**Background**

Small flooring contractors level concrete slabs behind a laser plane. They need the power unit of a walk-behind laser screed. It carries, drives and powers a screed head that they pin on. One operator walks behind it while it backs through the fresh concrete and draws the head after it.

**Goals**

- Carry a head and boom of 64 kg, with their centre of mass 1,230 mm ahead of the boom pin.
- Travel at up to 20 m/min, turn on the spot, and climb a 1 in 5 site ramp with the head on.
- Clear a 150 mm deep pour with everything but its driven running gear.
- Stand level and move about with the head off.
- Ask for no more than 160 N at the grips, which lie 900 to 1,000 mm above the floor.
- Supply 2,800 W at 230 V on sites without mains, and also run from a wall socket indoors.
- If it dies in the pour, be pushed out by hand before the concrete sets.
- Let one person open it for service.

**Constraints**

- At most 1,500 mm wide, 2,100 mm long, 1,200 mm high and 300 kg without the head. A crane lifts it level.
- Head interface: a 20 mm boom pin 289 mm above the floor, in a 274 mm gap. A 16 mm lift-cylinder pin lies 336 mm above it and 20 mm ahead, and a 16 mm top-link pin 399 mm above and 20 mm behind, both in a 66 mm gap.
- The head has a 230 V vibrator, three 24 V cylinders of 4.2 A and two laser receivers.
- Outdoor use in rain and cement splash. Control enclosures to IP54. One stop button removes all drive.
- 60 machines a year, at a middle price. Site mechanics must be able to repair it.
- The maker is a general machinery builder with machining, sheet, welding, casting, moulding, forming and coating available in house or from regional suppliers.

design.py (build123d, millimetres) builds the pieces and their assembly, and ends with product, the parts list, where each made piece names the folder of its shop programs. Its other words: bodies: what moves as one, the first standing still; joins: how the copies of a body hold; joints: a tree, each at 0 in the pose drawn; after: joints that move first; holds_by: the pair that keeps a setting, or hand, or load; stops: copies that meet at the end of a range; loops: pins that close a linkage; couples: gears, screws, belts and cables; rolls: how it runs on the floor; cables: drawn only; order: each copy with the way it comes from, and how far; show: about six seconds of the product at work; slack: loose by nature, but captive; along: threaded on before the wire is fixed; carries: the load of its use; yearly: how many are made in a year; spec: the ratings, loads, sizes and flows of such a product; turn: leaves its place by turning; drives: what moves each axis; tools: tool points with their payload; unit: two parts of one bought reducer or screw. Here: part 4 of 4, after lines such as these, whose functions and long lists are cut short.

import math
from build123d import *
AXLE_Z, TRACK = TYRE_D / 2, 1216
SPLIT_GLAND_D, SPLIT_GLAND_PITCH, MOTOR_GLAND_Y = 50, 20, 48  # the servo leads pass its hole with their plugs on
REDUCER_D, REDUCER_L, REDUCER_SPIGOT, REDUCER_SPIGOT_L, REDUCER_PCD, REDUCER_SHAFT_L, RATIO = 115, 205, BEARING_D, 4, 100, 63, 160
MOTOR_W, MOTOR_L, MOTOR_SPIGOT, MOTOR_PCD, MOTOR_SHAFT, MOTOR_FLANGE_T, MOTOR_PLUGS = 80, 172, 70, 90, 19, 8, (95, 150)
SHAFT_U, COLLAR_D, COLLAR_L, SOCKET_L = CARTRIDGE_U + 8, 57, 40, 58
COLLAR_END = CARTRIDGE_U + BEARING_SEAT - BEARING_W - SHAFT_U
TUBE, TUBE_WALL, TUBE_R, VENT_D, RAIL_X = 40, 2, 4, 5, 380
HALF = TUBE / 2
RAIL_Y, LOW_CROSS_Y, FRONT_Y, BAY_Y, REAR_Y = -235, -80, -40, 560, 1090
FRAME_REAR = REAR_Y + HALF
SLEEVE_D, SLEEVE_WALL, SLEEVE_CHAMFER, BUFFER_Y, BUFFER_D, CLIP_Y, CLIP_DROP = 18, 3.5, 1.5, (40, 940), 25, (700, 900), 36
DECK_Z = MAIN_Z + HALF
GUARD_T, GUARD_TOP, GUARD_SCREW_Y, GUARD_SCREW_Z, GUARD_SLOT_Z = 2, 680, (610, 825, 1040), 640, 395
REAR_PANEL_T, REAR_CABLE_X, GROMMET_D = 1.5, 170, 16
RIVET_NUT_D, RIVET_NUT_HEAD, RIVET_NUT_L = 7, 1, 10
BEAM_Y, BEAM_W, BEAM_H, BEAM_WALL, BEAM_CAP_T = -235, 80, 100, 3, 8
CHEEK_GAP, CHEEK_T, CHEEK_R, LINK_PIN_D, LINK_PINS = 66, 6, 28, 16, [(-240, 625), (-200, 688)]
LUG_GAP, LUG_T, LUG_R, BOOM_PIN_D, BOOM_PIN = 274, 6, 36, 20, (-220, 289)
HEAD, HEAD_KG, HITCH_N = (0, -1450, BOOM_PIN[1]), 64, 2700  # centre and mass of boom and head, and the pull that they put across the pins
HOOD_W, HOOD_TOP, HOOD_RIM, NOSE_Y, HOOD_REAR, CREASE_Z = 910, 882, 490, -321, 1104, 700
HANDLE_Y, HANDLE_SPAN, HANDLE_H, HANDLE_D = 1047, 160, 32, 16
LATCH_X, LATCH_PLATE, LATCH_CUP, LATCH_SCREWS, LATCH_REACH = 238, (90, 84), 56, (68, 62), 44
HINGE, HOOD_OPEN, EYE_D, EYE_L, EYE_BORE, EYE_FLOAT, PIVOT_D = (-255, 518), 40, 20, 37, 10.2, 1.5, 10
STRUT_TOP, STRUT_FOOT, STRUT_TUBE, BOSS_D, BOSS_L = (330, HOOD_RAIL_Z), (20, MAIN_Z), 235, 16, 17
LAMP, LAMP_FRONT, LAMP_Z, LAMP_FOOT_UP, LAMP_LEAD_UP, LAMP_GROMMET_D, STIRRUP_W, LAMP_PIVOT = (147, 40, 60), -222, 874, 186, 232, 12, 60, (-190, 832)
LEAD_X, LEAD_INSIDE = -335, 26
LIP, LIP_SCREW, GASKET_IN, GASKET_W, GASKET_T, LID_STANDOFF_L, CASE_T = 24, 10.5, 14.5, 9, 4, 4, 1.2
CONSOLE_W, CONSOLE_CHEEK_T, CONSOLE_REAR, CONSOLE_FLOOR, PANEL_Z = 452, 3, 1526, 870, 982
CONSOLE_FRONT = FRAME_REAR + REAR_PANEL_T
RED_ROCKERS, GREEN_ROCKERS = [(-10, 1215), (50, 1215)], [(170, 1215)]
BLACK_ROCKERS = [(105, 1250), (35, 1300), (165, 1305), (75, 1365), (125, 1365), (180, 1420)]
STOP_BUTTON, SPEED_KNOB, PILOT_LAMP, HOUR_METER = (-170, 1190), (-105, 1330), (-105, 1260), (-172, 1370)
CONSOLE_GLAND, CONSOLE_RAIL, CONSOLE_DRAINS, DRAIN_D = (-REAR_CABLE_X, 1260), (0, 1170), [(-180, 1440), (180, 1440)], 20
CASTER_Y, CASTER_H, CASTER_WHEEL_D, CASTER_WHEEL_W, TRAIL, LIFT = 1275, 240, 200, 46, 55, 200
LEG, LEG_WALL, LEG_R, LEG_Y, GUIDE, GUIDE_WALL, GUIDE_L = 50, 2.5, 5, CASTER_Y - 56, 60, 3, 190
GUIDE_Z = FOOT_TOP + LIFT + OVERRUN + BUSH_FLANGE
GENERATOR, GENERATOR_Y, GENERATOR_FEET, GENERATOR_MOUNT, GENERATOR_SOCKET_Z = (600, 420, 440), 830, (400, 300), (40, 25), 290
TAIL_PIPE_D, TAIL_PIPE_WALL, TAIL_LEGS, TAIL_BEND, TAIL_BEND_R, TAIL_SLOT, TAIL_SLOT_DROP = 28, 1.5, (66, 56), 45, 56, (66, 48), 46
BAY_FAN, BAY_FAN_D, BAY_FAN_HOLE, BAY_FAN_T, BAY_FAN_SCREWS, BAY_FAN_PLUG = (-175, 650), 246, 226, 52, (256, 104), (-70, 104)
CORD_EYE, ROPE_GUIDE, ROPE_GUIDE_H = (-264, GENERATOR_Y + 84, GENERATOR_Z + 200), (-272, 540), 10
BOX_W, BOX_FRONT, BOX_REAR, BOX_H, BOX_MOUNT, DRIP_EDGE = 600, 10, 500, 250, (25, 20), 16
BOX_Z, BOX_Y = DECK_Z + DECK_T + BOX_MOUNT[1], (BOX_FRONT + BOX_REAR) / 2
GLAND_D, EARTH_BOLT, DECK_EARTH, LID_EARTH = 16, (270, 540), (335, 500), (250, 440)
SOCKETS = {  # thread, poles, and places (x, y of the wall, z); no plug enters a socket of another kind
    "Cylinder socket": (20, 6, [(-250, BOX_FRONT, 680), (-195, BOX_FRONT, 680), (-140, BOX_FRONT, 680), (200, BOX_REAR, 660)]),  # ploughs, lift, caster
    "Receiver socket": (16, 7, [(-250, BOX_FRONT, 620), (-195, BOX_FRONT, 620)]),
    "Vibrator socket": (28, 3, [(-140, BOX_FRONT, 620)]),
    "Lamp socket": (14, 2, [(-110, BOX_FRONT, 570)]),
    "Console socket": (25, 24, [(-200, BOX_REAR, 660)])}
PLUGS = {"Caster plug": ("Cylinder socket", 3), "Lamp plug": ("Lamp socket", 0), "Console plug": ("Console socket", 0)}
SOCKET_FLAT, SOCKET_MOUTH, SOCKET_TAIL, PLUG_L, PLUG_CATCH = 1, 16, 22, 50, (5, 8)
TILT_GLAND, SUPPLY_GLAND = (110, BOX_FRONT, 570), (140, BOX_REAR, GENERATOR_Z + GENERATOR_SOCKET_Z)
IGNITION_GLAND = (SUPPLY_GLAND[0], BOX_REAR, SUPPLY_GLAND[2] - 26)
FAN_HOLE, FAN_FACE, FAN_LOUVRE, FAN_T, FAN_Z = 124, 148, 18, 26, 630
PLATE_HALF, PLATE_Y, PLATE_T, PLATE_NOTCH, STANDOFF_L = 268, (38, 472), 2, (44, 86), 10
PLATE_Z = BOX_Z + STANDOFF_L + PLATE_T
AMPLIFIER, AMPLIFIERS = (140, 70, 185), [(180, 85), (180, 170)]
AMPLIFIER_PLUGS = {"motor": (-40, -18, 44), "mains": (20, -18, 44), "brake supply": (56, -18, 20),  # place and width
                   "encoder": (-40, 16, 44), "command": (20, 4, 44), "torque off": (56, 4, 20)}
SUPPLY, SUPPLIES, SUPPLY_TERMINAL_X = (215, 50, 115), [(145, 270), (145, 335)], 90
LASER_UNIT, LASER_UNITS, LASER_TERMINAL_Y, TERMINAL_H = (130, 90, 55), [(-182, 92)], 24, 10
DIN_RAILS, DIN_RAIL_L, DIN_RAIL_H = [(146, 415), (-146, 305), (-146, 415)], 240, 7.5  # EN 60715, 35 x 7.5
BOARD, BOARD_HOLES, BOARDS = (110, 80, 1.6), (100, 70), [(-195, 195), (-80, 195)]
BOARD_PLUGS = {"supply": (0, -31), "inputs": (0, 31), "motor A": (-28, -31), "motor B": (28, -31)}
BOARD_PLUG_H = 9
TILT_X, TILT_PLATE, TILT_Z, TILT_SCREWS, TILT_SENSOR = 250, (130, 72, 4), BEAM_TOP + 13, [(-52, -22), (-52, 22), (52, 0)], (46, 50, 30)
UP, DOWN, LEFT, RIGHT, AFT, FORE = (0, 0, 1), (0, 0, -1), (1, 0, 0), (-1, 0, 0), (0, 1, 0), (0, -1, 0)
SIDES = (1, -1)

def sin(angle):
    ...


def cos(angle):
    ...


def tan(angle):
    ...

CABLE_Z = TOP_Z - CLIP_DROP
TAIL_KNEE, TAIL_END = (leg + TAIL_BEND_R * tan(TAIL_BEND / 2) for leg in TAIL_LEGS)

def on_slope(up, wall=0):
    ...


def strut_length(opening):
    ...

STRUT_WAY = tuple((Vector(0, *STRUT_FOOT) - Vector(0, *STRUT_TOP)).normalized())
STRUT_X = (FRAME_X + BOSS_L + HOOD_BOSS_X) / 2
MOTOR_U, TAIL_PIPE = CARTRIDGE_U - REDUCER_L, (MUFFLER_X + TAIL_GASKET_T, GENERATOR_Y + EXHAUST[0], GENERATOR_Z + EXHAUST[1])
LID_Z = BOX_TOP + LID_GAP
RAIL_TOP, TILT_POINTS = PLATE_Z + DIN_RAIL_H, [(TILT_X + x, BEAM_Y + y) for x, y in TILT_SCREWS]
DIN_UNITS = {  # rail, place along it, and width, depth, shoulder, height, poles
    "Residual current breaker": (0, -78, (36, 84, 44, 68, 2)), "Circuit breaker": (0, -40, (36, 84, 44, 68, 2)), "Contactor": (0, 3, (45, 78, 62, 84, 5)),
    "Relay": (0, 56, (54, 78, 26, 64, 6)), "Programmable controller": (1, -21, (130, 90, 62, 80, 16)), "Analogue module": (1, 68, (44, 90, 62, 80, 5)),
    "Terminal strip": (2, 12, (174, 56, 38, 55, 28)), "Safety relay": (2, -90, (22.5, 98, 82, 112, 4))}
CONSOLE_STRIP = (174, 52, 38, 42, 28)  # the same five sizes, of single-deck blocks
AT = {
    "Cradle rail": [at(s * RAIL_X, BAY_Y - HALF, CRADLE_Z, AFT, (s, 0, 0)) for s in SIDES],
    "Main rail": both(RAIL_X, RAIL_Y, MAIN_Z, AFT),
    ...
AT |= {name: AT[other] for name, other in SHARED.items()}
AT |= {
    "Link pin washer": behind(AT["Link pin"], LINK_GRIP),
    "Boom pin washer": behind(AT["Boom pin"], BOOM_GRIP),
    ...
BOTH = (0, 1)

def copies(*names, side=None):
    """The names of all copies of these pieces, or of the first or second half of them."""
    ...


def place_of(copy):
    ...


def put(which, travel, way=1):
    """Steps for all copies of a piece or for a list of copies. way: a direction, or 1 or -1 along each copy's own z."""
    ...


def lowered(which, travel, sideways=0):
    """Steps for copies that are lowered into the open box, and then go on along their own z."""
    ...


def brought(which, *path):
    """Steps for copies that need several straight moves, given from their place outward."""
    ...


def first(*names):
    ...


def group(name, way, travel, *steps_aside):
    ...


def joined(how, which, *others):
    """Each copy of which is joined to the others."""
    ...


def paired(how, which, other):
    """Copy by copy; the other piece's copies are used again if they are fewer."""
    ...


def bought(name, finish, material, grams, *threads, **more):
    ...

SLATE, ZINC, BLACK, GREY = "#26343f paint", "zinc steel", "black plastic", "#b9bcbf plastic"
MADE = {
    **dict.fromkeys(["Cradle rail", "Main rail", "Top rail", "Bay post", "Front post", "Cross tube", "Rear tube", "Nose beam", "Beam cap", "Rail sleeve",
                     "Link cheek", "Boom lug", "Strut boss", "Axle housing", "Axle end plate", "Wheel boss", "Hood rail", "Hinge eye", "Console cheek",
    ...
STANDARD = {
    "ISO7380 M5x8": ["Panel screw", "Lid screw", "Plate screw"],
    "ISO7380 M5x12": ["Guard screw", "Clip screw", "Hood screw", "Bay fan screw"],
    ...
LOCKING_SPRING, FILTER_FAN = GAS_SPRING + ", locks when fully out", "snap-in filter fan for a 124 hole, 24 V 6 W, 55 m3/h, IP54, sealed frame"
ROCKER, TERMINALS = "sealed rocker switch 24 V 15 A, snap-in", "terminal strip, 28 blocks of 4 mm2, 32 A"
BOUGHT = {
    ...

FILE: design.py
    "Servo amplifier": bought("servo amplifier 230 V 750 W, 5.8 A, 17 A peak, with built-in braking resistor 60 W, brake output and safe torque off",
                              "#55585c plastic", "PC-ABS V0", 1400),
    "Power supply": bought("enclosed power supply 230 V to 24 V, 350 W, 14.6 A", "aluminium", "aluminium", 950),
    "Cylinder supply": bought("enclosed power supply 230 V to 24 V, 600 W, 25 A", "aluminium", "aluminium", 1200),
    "Laser controller": bought("laser levelling controller 24 V 5 W, two receivers and one tilt sensor", "#2b47a0 plastic", "PC-ABS V0", 450),
    "Levelling pad": bought("rubber spring 12 x 5.5 x 14, 80 Shore A, squeezed to 12", "black rubber", "rubber EPDM", 2),
    "Tilt sensor": bought("tilt sensor 24 V 0.5 W, 30 degrees, IP67", "#d8d6c8 paint", "aluminium", 150),
    "Residual current breaker": bought("residual current breaker with overcurrent trip, 230 V 13 A 30 mA, rail clip", "white plastic", "PA6 V0", 220),
    "Circuit breaker": bought("circuit breaker 230 V 6 A, two poles, rail clip", "white plastic", "PA6 V0", 200),
    "Contactor": bought("contactor 230 V 32 A, four poles and a mirror contact, coil 24 V with diode, rail clip", "#d9d4c0 plastic", "PA6 V0", 380),
    "Relay": bought("relay block 230 V 10 A, three coils 24 V with diodes, rail clip", "#c9a43a plastic", "PA6 V0", 190),
    "Safety relay": bought("two-channel safety relay 24 V 2 W, three contacts 6 A, monitored reset, rail clip", "#e0b81e plastic", "PA6 V0", 190),
    "Programmable controller": bought("programmable controller 24 V 25 W, 16 inputs, 16 outputs, two pulse axes, rail clip",
                                      "#d9d4c0 plastic", "PC-ABS V0", 650),
    "Analogue module": bought("analogue input module 24 V 2 W, rail clip", "#d9d4c0 plastic", "PC-ABS V0", 200),
    "Terminal strip": bought(TERMINALS + ", sixteen of them double-deck, six fused and six for earth, rail clip", "#8d9094 plastic", "PA6 V0", 400),
    "Console terminal strip": bought(TERMINALS + ", rail clip", "#8d9094 plastic", "PA6 V0", 260),
    **dict.fromkeys(["Mounting rail", "Console rail"], bought("mounting rail EN 60715, 35 x 7.5 x 240", ZINC, "steel", 85)),
    "Cable duct": bought("slotted cable duct 40 x 50", "#8d9094 plastic", "PVC", 110),
    "Inlet fan": bought(FILTER_FAN + ", blowing in", GREY, "PC-ABS V0", 330),
    "Outlet fan": bought(FILTER_FAN + ", blowing out", GREY, "PC-ABS V0", 330),
}

PRESSED_IN = {"Axle cover nut": "Axle cover", "Bow nut": "Hood bow", "Console rail nut": "Console tray", "Box foot nut": "Control box",
              "Plate standoff": "Control box", "Plate nut": "Mounting plate", "Board standoff": "Mounting plate"}
LIPS = {"Lid standoff": ("Control box", "Box end wall"), "Panel standoff": ("Console tray", "Console ledge")}
RIVETED_TUBES = (copies("Cradle rail") * len(GUARD_SCREW_Y) + copies("Bay post") + copies("Top rail") * len(BUFFER_Y + CLIP_Y)
                 + copies("Nose beam") * len(TILT_SCREWS))
JOINS = [
    # MAG fillet welds; the sheets are stitched
    *[join for tube, rails in zip(copies("Cross tube"), ("Cradle rail", "Cradle rail", "Main rail", "Top rail", "Top rail"))
      for join in joined("weld", tube, *copies(rails))],
    *joined("weld", "Rear tube-1", *copies("Bay post", side=1)), *joined("weld", "Rear tube-2", *copies("Top rail")),
    *paired("weld", "Bay post", "Cradle rail"), *paired("weld", "Bay post", "Top rail"), *paired("weld", "Main rail", "Bay post"),
    *paired("weld", "Front post", "Main rail"), *paired("weld", "Front post", "Top rail"),
    *joined("weld", "Main rail", "Nose beam-1", "Deck-1"), *joined("weld", "Beam cap", "Nose beam-1"),
    *[[sleeve, f"Main rail-{side + 1}", "weld"] for side in BOTH for sleeve in copies("Rail sleeve", side=side)],
    *joined("weld", "Link cheek", "Nose beam-1", "Cross tube-4"), *joined("weld", "Boom lug", "Nose beam-1", "Cross tube-3"),
    *joined("weld", "Generator bearer", "Cross tube-1", "Cross tube-2"),
    *joined("weld", "Rear panel", *copies("Rear tube"), *copies("Bay post", side=1)),
    *joined("weld", "Bulkhead", "Cross tube-5", *copies("Bay post", side=0)),
    *joined("weld", "Console cheek", *copies("Rear tube"), "Console tray-1", "Handlebar-1"),
    *paired("weld", "Console ledge", "Console cheek"), *joined("weld", "Console ledge", "Console tray-1"),
    *joined("weld", "Caster arm", *copies("Rear tube"), "Caster web-1", "Guide tube-1"), *paired("weld", "Arm boss", "Caster arm"),
    *[[f"Strut boss-{k + 1}", other, "weld"] for k, other in enumerate(copies("Main rail", "Hood rail"))], *paired("weld", "Hinge eye", "Hood rail"),
    *joined("weld", "Axle end plate", "Axle housing-1"), *paired("weld", "Wheel disc", "Rim"), *paired("weld", "Wheel boss", "Wheel disc"),
    *joined("weld", "Caster leg", "Caster foot-1"), *joined("weld", "Foot lug", "Caster foot-1"),
    *joined("weld", "Box end wall", "Control box-1"), *joined("weld", "Tail pipe", "Tail flange-1"),

    # The plugs' ribs take up the raw bores' scatter; they are drawn plain
    *[[f"Tube plug-{k + 1}", tube, "press"] for k, tube in enumerate(copies("Main rail", "Top rail", "Cradle rail", "Cradle rail"))],
    *joined("press", "Bar end sleeve", "Handlebar-1"), *joined("press", "Grip", "Handlebar-1"),
    *paired("press", "Inboard bearing inner", "Half shaft"), *paired("press", "Outboard bearing inner", "Half shaft"),
    *paired("press", "Shaft seal", "Bearing cartridge"), *paired("snap", "Guide bush", "Guide tube"),
    *paired("press", "Tyre", "Rim"),  # levered over the flange, and seated by its air
    *[join for nuts, sheet in PRESSED_IN.items() for join in joined("press", nuts, sheet + "-1")],
    *[[standoff, sheet, "press"] for name, (lips, sides) in LIPS.items()
      for standoff, sheet in zip(copies(name), copies(lips) * (len(AT[name]) - 2) + copies(sides))],
    *[[nut, f"Hood rail-{side + 1}", "press"] for side in BOTH for nut in copies("Hood rail nut", side=side)],
    *[[nut, tube, "crimp"] for nut, tube in zip(copies("Rivet nut"), RIVETED_TUBES)],
    *joined("glue", "Lead holder", "Hood-1"), *joined("glue", "Axle cover seal", "Axle cover-1"),
    *joined("glue", "Lid gasket", "Box lid-1"), *joined("glue", "Console gasket", "Console panel-1"),
    *joined("snap", "Outlet fan", "Box end wall-1"), *joined("snap", "Inlet fan", "Box end wall-2"),
    *[[name + "-1", f"{kind}-{k + 1}", "snap"] for name, (kind, k) in PLUGS.items()],
    *joined("snap", "Panel grommet", "Rear panel-1"), *joined("snap", "Bulkhead grommet", "Bulkhead-1"), *joined("snap", "Lamp grommet", "Hood-1"),
    *paired("snap", "Tyre valve", "Rim"),
    *[[switch, "Console panel-1", "snap"] for switch in copies("Red rocker switch", "Green rocker switch", "Black rocker switch", "Hour meter")],
    *[[name + "-1", f"Mounting rail-{rail + 1}", "snap"] for name, (rail, _, _) in DIN_UNITS.items()],
    *paired("snap", "Console terminal strip", "Console rail"),
    *[[clip, pin, "snap"] for clip, pin in zip(copies("Link pin clip", "Boom pin clip"), copies("Link pin", "Boom pin"))],
]


def across(which, travel):
    """Steps for copies that come in along their own x: clips and keys."""
    return [step for copy in (copies(which) if isinstance(which, str) else which)
            for step in put([copy], travel, tuple(round(v, 5) for v in place_of(copy).x_axis.direction))]


def drive_steps(side):
    """One wheel drive is built on the bench and slid into the housing's end."""
    name, out, inboard = ("left", "right")[side], (SIDES[side], 0, 0), (-SIDES[side], 0, 0)
    own = lambda *names: copies(*names, side=side)
    shaft = group(name + " shaft", inboard, 170, first(*own("Half shaft")), put(own("Inboard bearing inner", "Inboard bearing outer"), 40, -1),
                  put(own("Outboard bearing inner", "Outboard bearing outer"), 90))
    gear_motor = group(name + " gear motor", inboard, 70, first(*own("Reducer", "Reducer output", "Reducer input")),
                       group(name + " motor", inboard, 50, first(*own("Servo motor", "Servo rotor")), across(own("Motor key"), 15)),
                       put(own("Motor screw"), 190))
    return [*group(name + " drive", out, 500, first(*own("Bearing cartridge")), shaft, put(own("Shaft seal"), 70), put(own("Bearing spacer"), 30, -1),
                   gear_motor, put(own("Reducer screw"), 130)),
            *put(own("Cartridge screw"), 35)]


def wheel_steps(side):
    own = lambda name: copies(name, side=side)
    return [*put(own("Slinger"), 60), *across(own("Hub key"), 15), *put(own("Hub"), 60),
            *group(("left", "right")[side] + " road wheel", (SIDES[side], 0, 0), 120, first(*own("Rim")), put(own("Wheel disc"), 60),
                   put(own("Wheel boss"), 40), put(own("Tyre valve"), 45, -1), put(own("Tyre"), 120)),
            *put(own("End washer"), 15), *put(own("End bolt, thread lock"), 40), *put(own("Wheel washer"), 10), *put(own("Wheel bolt, thread lock"), 35)]


def hood_rail_steps(side):
    number, inboard = side + 1, (-SIDES[side], 0, 0)
    return group(f"hood rail {number}", inboard, 40, first(f"Hood rail-{number}"), put(copies("Hood rail nut", side=side), 10),
                 put([f"Hinge eye-{number}"], 20, -1), put([f"Strut boss-{number + 2}"], 20, -1))


def side_lip_steps(standoffs, way=None):
    """The end walls or the ledges get their standoffs before they are welded in."""
    return [step for side, (sheet, standoff) in enumerate(zip(copies(LIPS[standoffs][1]), copies(standoffs)[-2:]))
            for step in group(sheet.lower(), way or (SIDES[side], 0, 0), 40, first(sheet), put([standoff], 10, -1))]


SPRINGS = ("Locking spring", "Gas spring")  # only the left one locks, so that one hand frees the hood and the other pulls it down
CONTROLS = ("Red rocker switch", "Green rocker switch", "Black rocker switch", "Hour meter", "Emergency stop button", "Speed knob", "Pilot lamp")
ORDER = [
    # The frame is welded in a jig and coated, with its threads and earth points masked, and stands on trestles until the wheels are on
    *first("Cross tube-1"), *put(["Cradle rail-1"], 30, LEFT), *put(["Cradle rail-2"], 30, RIGHT), *put(["Cross tube-2"], 60, UP), *put("Generator bearer", 40),
    *put("Bay post", 40), *put(["Rear tube-1"], 60, AFT), *put("Main rail", 30, FORE), *put(["Cross tube-3"], 60, UP), *put("Rail sleeve", 60),
    *put("Deck", 60), *put("Bulkhead", 30), *put("Front post", 30), *put("Top rail", 70, UP), *put(["Cross tube-4", "Cross tube-5", "Rear tube-2"], 70, UP),
    *put("Nose beam", 30, UP), *put(["Beam cap-1"], 20), *put(["Beam cap-2"], 20, -1), *put("Link cheek", 300, FORE), *put("Boom lug", 40, DOWN),
    *put(copies("Strut boss", side=0), 20), *put("Rear panel", 30, AFT),
    *group("caster bracket", AFT, 50, first("Caster web-1"), put(["Caster arm-1"], 20, LEFT), put(["Caster arm-2"], 20, RIGHT),
           put("Guide tube", 70, AFT), put("Arm boss", 20)),
    *group("console", AFT, 50, first("Console tray-1"), put(copies("Panel standoff")[:-2], 10, -1), put("Console rail nut", 10),
           side_lip_steps("Panel standoff", UP), put(["Console cheek-1"], 20), put(["Console cheek-2"], 20, -1), put("Handlebar", 640)),
    *put("Tube plug", 25), *put("Rivet nut", 15), *put("Hood buffer", 20), *put("Panel grommet", 15), *put("Cable clip", 20), *put("Clip screw", 20),
    *put("Bulkhead grommet", 15), *put("Rope guide", 20), *brought("Rope guide nut", (0, -60, 0), (0, 0, 380)),
    *brought("Bay fan", (0, -60, 0), (0, 0, 380)), *put("Bay fan screw", 20),
    # Axle
    *group("axle", DOWN, 200, first("Axle housing-1"), put("Axle end plate", 20), put(["Split gland-1"], 20), put(["Split gland nut-1"], 20)),
    *put("Axle washer", 10), *put("Axle bolt", 75), *put("Axle nut", 25), *drive_steps(0), *drive_steps(1),
    # Caster
    *put("Guide bush", 45), *put(copies("Lift actuator", "Actuator rod"), 100, AFT), *put("Actuator bolt", 95), *put(["Actuator nut-1"], 30),
    *group("carriage", DOWN, 440, first("Caster foot-1"), put("Foot lug", 20, UP), put("Caster leg", 20),
           put(copies("Caster plate", "Caster fork", "Caster wheel"), 20, DOWN), put("Caster bolt", 35), put("Caster nut", 25)),
    *put("Foot bolt", 65), *put(["Actuator nut-2"], 25),
    # The control box is fitted out and wired on the bench. In the machine its leads are only plugged in; the motors' leads first, while the axle is open
    *group("control box", UP, 420, first("Control box-1"), lowered(copies("Lid standoff")[:-2], -10, 40), put("Box foot nut", 10), put("Plate standoff", 20, -1),
           side_lip_steps("Lid standoff"), put("Box mount", 15, -1), lowered(["Split gland-2"], 20, 40), put(["Split gland nut-2"], 20),
           *(put(name, 30) + lowered(name + " nut", 40) for name in ("Box gland", *SOCKETS)), lowered(["Earth bolt-1"], 40), put(["Earth nut-1"], 20),
           put("Inlet fan", 40), put("Outlet fan", 40),
           group("mounting plate", UP, 260, first("Mounting plate-1"), put("Plate nut", 10), put("Board standoff", 15, -1),
                 *(put(name, 15) for name in ("Mounting rail", "Rail screw", "Driver board", "Board screw")),
                 *(put(name, 30) for name in ("Cable duct", "Laser controller", "Power supply", "Cylinder supply", "Servo amplifier", "Unit screw",
                                             *DIN_UNITS))),
           put("Plate screw", 15)),
    *put("Box mount nut", 20), *put(["Earth bolt-2"], 25), *put(["Earth nut-2"], 20),
    *brought("Caster plug", (0, 100, 0), (0, 0, 250)), *brought("Console plug", (0, 100, 0), (0, 0, 250)),
    *group("axle cover", DOWN, 50, first("Axle cover-1"), put("Axle cover nut", 10), put("Axle cover seal", 10)), *put("Axle cover screw", 25),
    *group("lid", UP, 30, first("Box lid-1"), put("Lid gasket", 20), put(["Earth bolt-3"], 25), put(["Earth nut-3"], 20)), *put("Lid screw", 20),

    *put("Levelling pad", 20), *group("tilt plate", UP, 30, first("Tilt plate-1"), put("Tilt sensor", 20), put("Sensor screw", 15)), *put("Tilt screw", 30),
    # Generator
    *group("generator", UP, 600, first(*copies("Generator cradle", "Generator engine", "Generator tank")), put("Generator mount", 25, -1)),
    *put("Generator nut", 25), *put("Starter grip", 20), *put("Tail gasket", 20), *group("tail pipe", LEFT, 160, first("Tail flange-1"), put("Tail pipe", 20)),
    *put("Tail pipe washer", 10), *put("Tail pipe screw", 25), *put("Muffler guard", 40), *put("Starter guard", 20, -1), *put("Guard screw", 20),
    # Console
    *put("Console gland", 15), *put("Console gland nut", 15), *put("Drain plug", 15), *put("Drain plug nut", 120),
    *put("Console rail", 120), *put("Console rail screw", 15), *put("Console terminal strip", 120),
    *group("panel", UP, 70, first("Console panel-1"), put("Console gasket", 10), *(put(name, 60) for name in (*CONTROLS, "Button nut"))),
    *put("Panel screw", 20), *put("Grip", 130), *put(copies("Bar end", "Bar end sleeve"), 40),
    # Hitch pins, hood and wheels. The gas springs go on fully out, with the hood propped open, and not shut as here
    *put("Link pin", 100), *put("Link pin washer", 20), *across("Link pin clip", 40),
    *put("Boom pin", 310), *put("Boom pin washer", 20), *across("Boom pin clip", 45),
    *group("hood", UP, 520, first("Hood-1"), hood_rail_steps(0), hood_rail_steps(1), group("bow", DOWN, 150, first("Hood bow-1"), put("Bow nut", 10)),
           put("Hood washer", 10), put("Hood screw", 20), put("Hood handle", 20), put("Handle screw", 25), put("Lamp grommet", 15), put("Lead holder", 15),
           put("Lamp stirrup", 20), put("Stirrup bolt", 30), put("Stirrup washer", 20), put("Stirrup nut", 20),
           put(copies("Lamp housing", "Lamp reflector", "Lamp lens"), 50), put("Lamp bolt", 80), put("Lamp nut", 20),
           *(put(copies(name + " tube", name + " rod"), 150, DOWN) for name in SPRINGS), put(copies("Strut screw", side=1), 35)),
    *put("Hinge screw", 75), *put(copies("Strut screw", side=0), 35), *brought("Lamp plug", (0, -25, 0), (40, 0, 0), (0, -330, 0)),
    {"put": copies("Latch housing", "Latch cam"), "turn": {"at": (LATCH_X, HANDLE_Y, HOOD_TOP), "axis": UP, "angle": 90},
     "path": [(0, 0, 30), (18, 0, 0), (0, 0, 70)]},
    *put("Latch screw", 25), *wheel_steps(0), *wheel_steps(1),
]

WHEEL_PIECES = ("Half shaft", "Inboard bearing inner", "Outboard bearing inner", "Reducer output", "Slinger", "Hub key", "Hub", "End washer",
                "End bolt, thread lock", "Wheel disc", "Wheel boss", "Wheel washer", "Wheel bolt, thread lock", "Rim", "Tyre", "Tyre valve")
HOOD_PIECES = ("Hood", "Hood rail", "Hood rail nut", "Hood bow", "Hood washer", "Hood screw", "Bow nut", "Hinge eye", "Hood handle", "Handle screw",
               "Latch housing", "Latch screw", "Lamp housing", "Lamp reflector", "Lamp lens", "Lamp stirrup", "Stirrup bolt", "Stirrup washer", "Stirrup nut",
               "Lamp bolt", "Lamp nut", "Lamp grommet", "Lead holder")
CARRIAGE_PIECES = ("Caster foot", "Foot lug", "Caster leg", "Actuator rod", "Foot bolt", "Caster plate", "Caster bolt", "Caster nut")
HANDS = list(zip(BOTH, SIDES, ("left", "right")))
HITCH_PINS = list(zip(("cylinder pin", "top link pin", "boom pin"), copies("Link pin", "Boom pin"), copies("Link pin clip", "Boom pin clip")))
STRUT_STROKE = strut_length(HOOD_OPEN) - strut_length(0)

# ---------------------------------------------------------------- cables

MAINS, LOW_VOLTS, SIGNAL, MOTOR_CABLE, OUTDOOR, EARTH = "#4a3226 rubber", "#28478f rubber", "#8d9094 rubber", "#d9661c rubber", "black rubber", "#8fb52a rubber"


def cable(d, finish, *corners_passed, body="hood", carried=0):
    """A cable that runs straight from corner to corner and bends at 3.2 diameters; the first carried corners go with body."""
    points = [Vector(p) for p in corners_passed]
    ways = [(b - a).normalized() for a, b in zip(points, points[1:])]
    passes = [(0, points[0], ways[0])]
    for k, (before, after) in enumerate(zip(ways, ways[1:]), 1):
        reach = 3.2 * d * tan(before.get_angle(after) / 2)
        passes += [(k, points[k] - before * reach, before), (k, points[k] + after * reach, after)] if reach > 0.1 else [(k, points[k], after)]
    passes.append((len(ways), points[-1], ways[-1]))
    return {"d": d, "finish": finish, "through": [[body if k < carried else "frame", [round(v, 2) for v in point], [round(v, 4) for v in way]]
                                                  for k, point, way in passes]}


def rising(point, z):
    """A lead's end on top of a unit, and the corner above it."""
    x, y, top = point
    return [(x, y, top), (x, y, z)]


def din(name, pole, row, z=585, y=0):
    rail, x, (width, depth, shoulder, _, poles) = DIN_UNITS[name]
    return rising((DIN_RAILS[rail][0] + x + (pole - (poles + 1) / 2) * width / poles, DIN_RAILS[rail][1] + y + row * 3 * depth / 8, RAIL_TOP + shoulder), z)


def amplifier(side, port, z=698, x=0):
    return rising(Vector(AMPLIFIERS[side]) + Vector(x, 0) + Vector(*AMPLIFIER_PLUGS[port][:2], PLATE_Z + AMPLIFIER[2]), z)


def supply(number, end, z=632, y=0):
    return rising(Vector(SUPPLIES[number]) + Vector(end * SUPPLY_TERMINAL_X, y, PLATE_Z + SUPPLY[2] + TERMINAL_H), z)


def levelling(x, row, z=585):
    return rising(Vector(LASER_UNITS[0]) + Vector(x, row * LASER_TERMINAL_Y, PLATE_Z + LASER_UNIT[2] + TERMINAL_H), z)


def board(number, port, z=570):
    return rising(Vector(BOARDS[number]) + Vector(*BOARD_PLUGS[port], PLATE_Z - PLATE_T + STANDOFF_L + BOARD[2] + BOARD_PLUG_H), z)


def socket(kind, number, depth, up=0):
    """A lead's end on a socket's tail, and a corner so deep in the box."""
    return [tuple((AT[kind + " socket"][number] * Pos(0, 0, -z)).position + (0, 0, up)) for z in (SOCKET_TAIL, depth)]


def plug(name, out):
    """A corner so far from the box, and the lead's end in the plug."""
    return [tuple((AT[name + " plug"][0] * Pos(0, 0, z)).position) for z in (out, PLUG_L)]


def hop(d, finish, start, end):
    return cable(d, finish, *start, *end[::-1])


def lamp_lead():
    """Through the hood, down the inside of its nose, and along the hinge's line to the frame, so that it only twists."""
    (hinge, end), inside = plug("Lamp", BOX_FRONT - HINGE[0]), lambda up, wall, across=0: tuple((on_slope(up, wall) * Pos(across, 0, 0)).position)
    outside = inside(LAMP_LEAD_UP, -35)
    return cable(6, OUTDOOR, (0, LAMP_FRONT + LAMP[1] + 8, outside[2]), outside, inside(LAMP_LEAD_UP, LEAD_INSIDE), inside(LAMP_LEAD_UP, LEAD_INSIDE, LEAD_X),
                 inside(10, LEAD_INSIDE, LEAD_X), (LEAD_X, -282, end[2]), hinge, end, carried=6)


CABLE_X = RAIL_X - HALF - RIVET_NUT_HEAD - 8


def rear_run(s, name):
    """From the rear panel's grommet along the top rail, to its plug in the bulkhead."""
    return [(s * REAR_CABLE_X, CONSOLE_FRONT, CABLE_Z), (s * REAR_CABLE_X, 1084, CABLE_Z), *[(s * CABLE_X, y, CABLE_Z) for y in (960, *CLIP_Y[::-1], 630)],
            *plug(name, 82)]


def motor_cables(side, s):
    x, (power, encoder) = s * SPLIT_GLAND_PITCH / 2, (MOTOR_GLAND_Y + k * SPLIT_GLAND_PITCH / 2 for k in SIDES)
    power_plug, encoder_plug = (s * (MOTOR_U - z) for z in MOTOR_PLUGS)
    return [hop(8, MOTOR_CABLE, [*rising((power_plug, MOTOR_GLAND_Y, AXLE_Z + 10), AXLE_Z + 38), *[(x, power, z) for z in (AXLE_Z + 38, BOX_Z, 698)]],
                amplifier(side, "motor")),
            hop(6, SIGNAL, [(encoder_plug - s * 12, encoder, AXLE_Z), *[(x, encoder, z) for z in (AXLE_Z, BOX_Z, 688)]], amplifier(side, "encoder", 688))]


def to_earth_bolt(s, z):
    x, low = EARTH_BOLT
    return [(x + s * 22, 484, z), (x + s * 22, 484, low), (x + s * 4, BOX_REAR - CASE_T - 4, low)]


STRIP_FACE, STRIP_Z = CONSOLE_RAIL[1] + CONSOLE_STRIP[1] / 2, CONSOLE_FLOOR + 40
CONSOLE_LEADS = [  # underside of a control, and its place along the terminal strip; drawn without the slack that lets the panel lift
    *[((x, y + 8, PANEL_Z - 37), slot) for (x, y), slot in zip(RED_ROCKERS + GREEN_ROCKERS + BLACK_ROCKERS, (-10, 50, 82, 66, 35, 58, 75, 42, 26))],
    ((*STOP_BUTTON, PANEL_Z - 48), -82), ((*HOUR_METER, PANEL_Z - 40), -74), ((*PILOT_LAMP, PANEL_Z - 40), -44), ((*SPEED_KNOB, PANEL_Z - 36), -30)]
RCD, BREAKER, CONTACTOR, RELAY, PLC, ANALOGUE, STRIP, SAFETY = DIN_UNITS
# The box's terminal strip. The supply's 24 V is bridged along the front row of the fused blocks, and their loads leave by the rear row, two leads in
# a twin ferrule. Blocks 1 to 15 are double-deck, for signals and 0 V; so is the one where the lamp's lead meets the core from its switch
FUSED = {"coils": 23, "console": 24, "brakes": 25, "controllers": 26, "fans": 27, "lamp switch": 28}
EARTH_BLOCKS, LAMP_BLOCK, FEED_BLOCK, TWIN = range(21, 15, -1), 22, max(FUSED.values()), 2
IN_DUCT = [  # diameter, finish, and the two ends as far as the duct
    *[(6, MAINS, din(CONTACTOR, 1 + side, 1, 592 + 7 * side), amplifier(side, "mains")) for side in BOTH],
    (5, MAINS, din(RELAY, 1, -1, 592), socket("Vibrator", 0, 70)),
    (5, LOW_VOLTS, supply(0, -1), din(STRIP, FEED_BLOCK, -1)),
    *[(5, LOW_VOLTS, din(CONTACTOR, 4, 1, 616 + 6 * k), board(k, "supply", 578 - 8 * k)) for k in BOTH],
    (4, LOW_VOLTS, din(STRIP, FUSED["controllers"], 1, y=TWIN), levelling(45, 1)),
    *[(3, LOW_VOLTS, din(STRIP, FUSED["fans"], 1, 578 - 6 * k, s * TWIN), [(s * (BOX_W / 2 - FAN_T), BOX_Y + 48, FAN_Z + 55)]) for k, s in enumerate(SIDES)],
    *[(5, SIGNAL, din(PLC, 15 + side, 1, 585 + 7 * side), amplifier(side, "command", 708)) for side in BOTH],
    (4, SIGNAL, din(PLC, 16, -1), din(RELAY, 6, -1, 614)),
    *[(3, LOW_VOLTS, din(STRIP, FUSED["brakes"], 1, 630 + 5 * side, -s * TWIN), amplifier(side, "brake supply", 704)) for side, s in enumerate(SIDES)],
    *[(3, SIGNAL, din(SAFETY, 1 + side, -1, 640 + 5 * side), amplifier(side, "torque off", 712)) for side in BOTH],
    (5, LOW_VOLTS, socket("Cylinder", 3, 70), board(1, "motor B", 556)),
    (3, SIGNAL, socket("Cylinder", 3, 60, 5), din(ANALOGUE, 5, 1, 606)),
    (4, LOW_VOLTS, socket("Lamp", 0, 90), din(STRIP, LAMP_BLOCK, -1, 566)),
    *[(3, EARTH, din(STRIP, EARTH_BLOCKS[k], -1, 614 + 5 * k), end) for k, end in enumerate(
        [*(supply(k, 1, 646, 12) for k in BOTH), *(amplifier(side, "mains", 692, 14) for side in BOTH), socket("Vibrator", 0, 64, 6)])]]


def through_duct(k, d, finish, start, end):
    x, low = (k % 5 - 2) * 6.5, PLATE_Z + 11 + k // 5 * 9
    (_, y0, z0), (_, y1, z1) = start[-1], end[-1]
    return cable(d, finish, *start, (x, y0, z0), (x, y0, low), (x, y1, low), (x, y1, z1), *end[::-1])


# Supply rails
#   230 V, 12 A:  the generator's socket, its neutral bonded to its frame, through the residual current breaker with its 13 A trip (3 x 1.5 mm2).
#                 The plug fits any 230 V socket, so the machine also drives indoors or with a dead engine.
#   230 V, 9 A:   through the contactor to both servo amplifiers, and through the relay block to the vibrator's socket (2 x 1.5 mm2).
#   24 V, 14.6 A: the power supply, behind the circuit breaker, to the terminal strip (2 x 2.5 mm2), whose fused blocks feed
#                 controllers 2 A, brakes 2 A, filter fans 1 A, lamp 2 A, console 1 A, and safety relay and coils 1 A.
#   24 V, 25 A:   the cylinder supply, through the contactor's fourth pole to the two driver boards (2 x 2.5 mm2 each). Each of the four bridges
#                 limits its motor to 6 A, also at the start, and has a 7.5 A fuse.
#   12 V, 8.3 A:  the generator's own protected outlet to the bay fan, 6.7 A (2 x 1.5 mm2), which so runs whenever the engine does.
# What is driven or read, by what, and through which cable
#   Wheel motors, 5.8 A and 17 A peak, with their brakes: a servo amplifier each, whose brake output has its own 24 V lead from the terminal strip;
#   4 x 1 + 2 x 0.5 mm2 through the split glands. Down a ramp, each amplifier's own resistor takes what its motor feeds back.
#   Wheel encoders: the same amplifiers; three screened pairs through the split glands. The programmable controller commands both by pulses.
#   Plough cylinders, 4.2 A: driver board 1, pulsed by the laser controller; cylinder sockets 1 and 2.
#   Lift cylinder and caster actuator, 4.2 A: driver board 2, pulsed by the programmable controller; cylinder socket 3, and socket 4 with the cable
#   along the left top rail, which also brings the caster's potentiometer to the analogue module.
#   Laser receivers (their two sockets) and tilt sensor: the laser controller's inputs. Vibrator: the relay block; the one mains socket.
#   Stop button: its two contacts go to the safety relay, whose contacts feed the contactor's coil and both amplifiers' torque-off inputs, so that
#   all drives drop out and the brakes close. They come back only when the green switch is pressed, and the contactor's mirror contact has closed.
#   Engine stop: one red switch grounds the ignition, through the terminal strip and the lead to the generator's panel.
#   Stop button, switches, speed knob, pilot lamp and meter: console cable, 24 x 0.25 mm2 along the right top rail, to the terminal strip.
#   Travel and steering switches spring back to off, so the machine stops when the hand lets go. Filter fans and work lamp: the terminal strip.
#   Earth: the supply cable's core to the box's bolt; from there to the frame's bolt, the lid's bolt and the terminal strip, and from its earth blocks to
#   both supplies, both amplifiers (and on to the motors) and the vibrator's socket.
# In the box a pair or bundle is drawn as one lead to one terminal, without ring lugs, bridges between poles or the lid's slack
GENERATOR_PANEL = GENERATOR_Y - GENERATOR[1] / 2 + 2
CABLES = [
    hop(9, OUTDOOR, [(23, GENERATOR_PANEL - 24, SUPPLY_GLAND[2]), *[(SUPPLY_GLAND[0], y, SUPPLY_GLAND[2]) for y in (GENERATOR_PANEL - 24, BOX_REAR, 446)]],
        din(RCD, 1, 1, SUPPLY_GLAND[2])),
    hop(5, OUTDOOR, [*[(200, y, IGNITION_GLAND[2]) for y in (GENERATOR_PANEL, 590)], *[(IGNITION_GLAND[0], y, IGNITION_GLAND[2]) for y in (590, BOX_REAR, 474)],
                     (-60, 474, IGNITION_GLAND[2])], din(STRIP, 14, 1, IGNITION_GLAND[2])),
    cable(5, LOW_VOLTS, *[(x, y, SUPPLY_GLAND[2]) for x, y in ((-200, GENERATOR_PANEL), (-200, 598), (-335, 598))],  # tied under the console cable
          *[(-CABLE_X, y, CABLE_Z - 12) for y in (660, 1020)],
          *[(BAY_FAN[0] + BAY_FAN_PLUG[0], y, BAY_FAN[1] + BAY_FAN_PLUG[1]) for y in (1020, FRAME_REAR - BAY_FAN_T)]),
    cable(4, "white rubber", *[(ROPE_GUIDE[0], y, ROPE_GUIDE[1]) for y in (CONSOLE_FRONT + ROPE_GUIDE_H + 44, REAR_Y)], CORD_EYE, body="starter grip", carried=1),
    hop(5, MAINS, din(RCD, 2, -1, 560), din(BREAKER, 2, -1, 560)),
    hop(6, MAINS, din(RCD, 1, -1, 580), din(CONTACTOR, 1, -1, 580)),
    *[hop(5, MAINS, din(BREAKER, 1 + k, 1, 640 - 8 * k), supply(k, 1, 640 - 8 * k)) for k in BOTH],
    hop(5, MAINS, din(CONTACTOR, 3, 1, 575), din(RELAY, 3, 1, 575)),
    hop(5, LOW_VOLTS, supply(1, -1, 626), din(CONTACTOR, 4, -1, 626)),
    hop(5, SIGNAL, din(STRIP, 3, 1, 612), din(SAFETY, 2, 1, 612)), hop(4, LOW_VOLTS, din(SAFETY, 4, -1, 606), din(CONTACTOR, 5, -1, 606)),
    hop(4, LOW_VOLTS, din(STRIP, FUSED["controllers"], 1, 596, -TWIN), din(PLC, 1, 1, 596)), hop(8, SIGNAL, din(STRIP, 10, -1), din(PLC, 8, 1)),
    hop(4, SIGNAL, din(STRIP, 15, -1, 575), din(ANALOGUE, 3, 1, 575)),
    hop(4, SIGNAL, din(PLC, 4, -1, 592), levelling(-20, 1, 592)), hop(4, SIGNAL, din(PLC, 13, -1, 578), board(1, "inputs", 578)),
    hop(4, SIGNAL, levelling(0, 1, 578), board(0, "inputs", 578)),
    *[hop(5, LOW_VOLTS, socket("Cylinder", k, 110), board(number, port, SOCKETS["Cylinder socket"][2][k][2]))
      for k, (number, port) in enumerate([(0, "motor A"), (0, "motor B"), (1, "motor A")])],
    *[hop(5, SIGNAL, socket("Receiver", k, 58), levelling(-30 + 35 * k, -1, 580)) for k in BOTH],
    hop(6, OUTDOOR, [(TILT_X, y, TILT_Z + TILT_PLATE[2] + TILT_SENSOR[2] / 2) for y in (BEAM_Y + TILT_SENSOR[1] / 2 + 12, -120)]
        + [(x, y, TILT_GLAND[2]) for x, y in ((TILT_GLAND[0], -120), TILT_GLAND[:2], (TILT_GLAND[0], 38), (-80, 38))], levelling(48, -1, TILT_GLAND[2])),
    lamp_lead(), cable(7, OUTDOOR, (20, CASTER_Y + 46, CABLE_Z), (REAR_CABLE_X, CASTER_Y + 46, CABLE_Z), *rear_run(1, "Caster")),
    *motor_cables(0, 1), *motor_cables(1, -1),
    *[through_duct(k, *lead) for k, lead in enumerate(IN_DUCT)],
    cable(10, OUTDOOR, (-60, STRIP_FACE, STRIP_Z), (-60, CONSOLE_GLAND[1], STRIP_Z), (*CONSOLE_GLAND, STRIP_Z), (*CONSOLE_GLAND, CABLE_Z), *rear_run(-1, "Console")),
    hop(8, SIGNAL, socket("Console", 0, 65), din(STRIP, 6, 1, 620)),
    *[cable(3, SIGNAL, *rising(point, STRIP_Z - 8), *[(slot, STRIP_FACE + 28, STRIP_Z - 8)] * (slot != point[0]), (slot, STRIP_FACE, STRIP_Z - 8))
      for point, slot in CONSOLE_LEADS],
    hop(4, EARTH, din(STRIP, EARTH_BLOCKS[-1], 1, 622) + [(-20, 470, 622), (EARTH_BOLT[0], 470, 622)],
        [(EARTH_BOLT[0], BOX_REAR - CASE_T - 4, EARTH_BOLT[1]), (EARTH_BOLT[0], 470, EARTH_BOLT[1])]),
    cable(3, EARTH, (SUPPLY_GLAND[0] + 5, 484, SUPPLY_GLAND[2]), *to_earth_bolt(-1, SUPPLY_GLAND[2])),
    cable(3, EARTH, *rising((*LID_EARTH, LID_Z - 4), 650), *to_earth_bolt(1, 650)),
    hop(4, EARTH, [(EARTH_BOLT[0], BOX_REAR - CASE_T + 16, EARTH_BOLT[1]), (EARTH_BOLT[0], 530, EARTH_BOLT[1]), (DECK_EARTH[0], 530, EARTH_BOLT[1])],
        rising((*DECK_EARTH, DECK_Z + 16), EARTH_BOLT[1] - 30)),
]

TAIL_MOUTH = Vector(TAIL_PIPE) + Vector(TAIL_KNEE, 0, 0) + Vector(cos(TAIL_BEND), 0, -sin(TAIL_BEND)) * (TAIL_END - 3)

product = {
    "name": "Walk-behind laser screed robot, power unit",
    "yearly": 60,
    "pieces": {
        **{name: {"folder": name.lower().replace(" ", "_"), **piece} for name, piece in MADE.items()},
        **{name: {"bought": size} for size, names in STANDARD.items() for name in names},
        **BOUGHT},
    "bodies": {
        "frame": ["Main rail-1"],
        **{f"{hand} wheel": copies(*WHEEL_PIECES, side=side) for side, _, hand in HANDS},
        **{f"{hand} rotor": copies("Servo rotor", "Motor key", "Reducer input", side=side) for side, _, hand in HANDS},
        "carriage": copies(*CARRIAGE_PIECES) + copies("Actuator nut", side=1),
        "caster fork": ["Caster fork-1"],
        "caster wheel": ["Caster wheel-1"],
        "hood": copies(*HOOD_PIECES) + copies("Strut boss", "Strut screw", side=1),
        "latch": ["Latch cam-1"],
        "starter grip": ["Starter grip-1"],
        **{name: [pin, clip] for name, pin, clip in HITCH_PINS},
        **{f"{hand} spring {end}": copies(f"{SPRINGS[side]} {end}") for side, _, hand in HANDS for end in ("tube", "rod")}},
    "joins": JOINS,
    "joints": [
        *[{"name": f"{hand} wheel", "type": "hinge", "on": "frame", "moves": f"{hand} wheel", "at": (s * (SHAFT_U + COLLAR_END), 0, AXLE_Z), "axis": LEFT}
          for _, s, hand in HANDS],
        *[{"name": f"{hand} rotor", "type": "hinge", "on": "frame", "moves": f"{hand} rotor", "at": (s * MOTOR_U, 0, AXLE_Z), "axis": LEFT}
          for _, s, hand in HANDS],
        {"name": "caster lift", "type": "slide", "on": "frame", "moves": "carriage", "at": (0, LEG_Y, GUIDE_Z), "axis": UP, "range": [0, LIFT]},
        {"name": "caster swivel", "type": "hinge", "on": "carriage", "moves": "caster fork", "at": (0, CASTER_Y, CASTER_H - 17), "axis": UP},
        {"name": "caster wheel", "type": "hinge", "on": "caster fork", "moves": "caster wheel", "at": (0, CASTER_Y + TRAIL, CASTER_WHEEL_D / 2), "axis": LEFT},
        # The gas springs push the hood up over the last part of its way, and the left one locks there; by hand it is unlocked and pulled down
        {"name": "hood", "type": "hinge", "on": "frame", "moves": "hood", "at": (0, *HINGE), "axis": LEFT, "range": [0, HOOD_OPEN], "after": {"latch": 90},
         "holds_by": ["Locking spring tube-1", "Locking spring rod-1"]},
        {"name": "latch", "type": "hinge", "on": "hood", "moves": "latch", "at": (LATCH_X, HANDLE_Y, HOOD_TOP), "axis": UP, "range": [0, 90],
         "holds_by": ["Latch housing-1", "Latch cam-1"]},
        {"name": "starter grip", "type": "ball", "on": "frame", "moves": "starter grip", "at": (ROPE_GUIDE[0], CONSOLE_FRONT + ROPE_GUIDE_H, ROPE_GUIDE[1]),
         "axis": AFT, "slack": True, "range": {"tilt": [-5, 5], "lean": [-5, 5], "turn": [-180, 180]}},
        # The hitch pins only lie in their holes, and pull out once their clips are off
        *[{"name": name, "type": "hinge", "on": "frame", "moves": name, "at": (0, *centre), "axis": LEFT}
          for (name, _, _), centre in zip(HITCH_PINS, [*LINK_PINS, BOOM_PIN])],
        *[{"name": f"{hand} spring swing", "type": "hinge", "on": "hood", "moves": f"{hand} spring tube", "at": (s * STRUT_X, *STRUT_TOP), "axis": LEFT}
          for _, s, hand in HANDS],
        *[{"name": f"{hand} spring stroke", "type": "slide", "on": f"{hand} spring tube", "moves": f"{hand} spring rod", "at": (s * STRUT_X, *STRUT_TOP),
           "axis": STRUT_WAY, "range": [0, STRUT_STROKE]} for _, s, hand in HANDS]],
    "loops": [{"between": [f"{hand} spring rod", "frame"], "at": (s * STRUT_X, *STRUT_FOOT), "axis": LEFT} for _, s, hand in HANDS],
    "couples": [{"follows": f"{hand} rotor", "drive": f"{hand} wheel", "ratio": RATIO, "between": copies("Reducer input", "Reducer output", side=side),
                 "unit": True} for side, _, hand in HANDS],
    "stops": [
        *[{"joint": "caster lift", "at": end, "between": ["Lift actuator-1", "Actuator rod-1"]} for end in (0, LIFT)],
        *[{"joint": "latch", "at": end, "between": ["Latch housing-1", "Latch cam-1"]} for end in (0, 90)],
        {"joint": "hood", "at": 0, "between": ["Hood-1", "Hood buffer-3"]},
        {"joint": "hood", "at": HOOD_OPEN, "between": ["Gas spring tube-1", "Gas spring rod-1"]}],
    "drives": [
        # 2.39 N m x 160 x 0.8; the amplifier limits the peak to the reducer's, and the speed to 20 m/min; tail first it caps the pull at 120 N m
        *[{"joint": f"{hand} wheel", "by": copies("Servo motor", "Servo rotor", side=side), "rated": 305, "peak": 620, "speed": 58, "brake": True}
          for side, _, hand in HANDS],
        {"joint": "caster lift", "by": ["Lift actuator-1", "Actuator rod-1"], "rated": 2500, "peak": 3000, "speed": 10, "brake": True}],
    # Boom, lift cylinder and head hang on the three pins. The boom puts their centre of mass at HEAD, where they balance the tail but for
    # 80 N on the grips, or 140 N with a full tank
    "tools": [{"on": "Boom lug-1", "at": HEAD, "payload_kg": HEAD_KG}],
    "rolls": {"along": FORE, "wheels": [["left wheel", "Tyre-1"], ["right wheel", "Tyre-2"], ["caster wheel", "Caster wheel-1"]]},
    "carries": [{"on": ["Boom pin-1"], "newtons": 630}],
    "cables": CABLES,
    "order": ORDER,
    "show": [
        {"light": True, "seconds": 0.3},
        {"move": {"roll": 500}, "seconds": 1.5},
        {"move": {"caster lift": LIFT}, "seconds": 1},
        {"move": {"roll": 0}, "seconds": 1.6, "steady": True},
        {"move": {"caster lift": 0}, "seconds": 0.8},
        {"move": {"latch": 90}, "seconds": 0.3},
        {"move": {"hood": HOOD_OPEN}, "seconds": 1}],
    "spec": {"grams": 230000, "volts": 230, "watts": 2800, "use": "construction machine, outdoor, wet", "rpm": 3000,
             "flows": [{"of": "exhaust gas", "bar": 0.05, "in": [*(AT["Tail pipe"][0] * Pos(0, 0, 3)).position], "out": [*TAIL_MOUTH], "bore": 24}],
             # The head's moment across the hitch, whose boom bears beside both lugs; the caster steered against formwork; a tyre that slips off a bar
             "loads": [*[{"on": pin, "newtons": HITCH_N, "way": FORE} for pin in copies("Link pin")],
                       *[{"on": "Boom pin-1", "newtons": HITCH_N / 2, "way": AFT, "at": (s * (LUG_GAP / 2 - 20), *BOOM_PIN)} for s in SIDES],
                       {"on": "Caster wheel-1", "newtons": 860, "way": LEFT, "at": (0, CASTER_Y + TRAIL, 0)},
                       {"on": "Rim-1", "newtons": 1240, "way": RIGHT, "at": (TRACK / 2, 0, 0)}]},
}
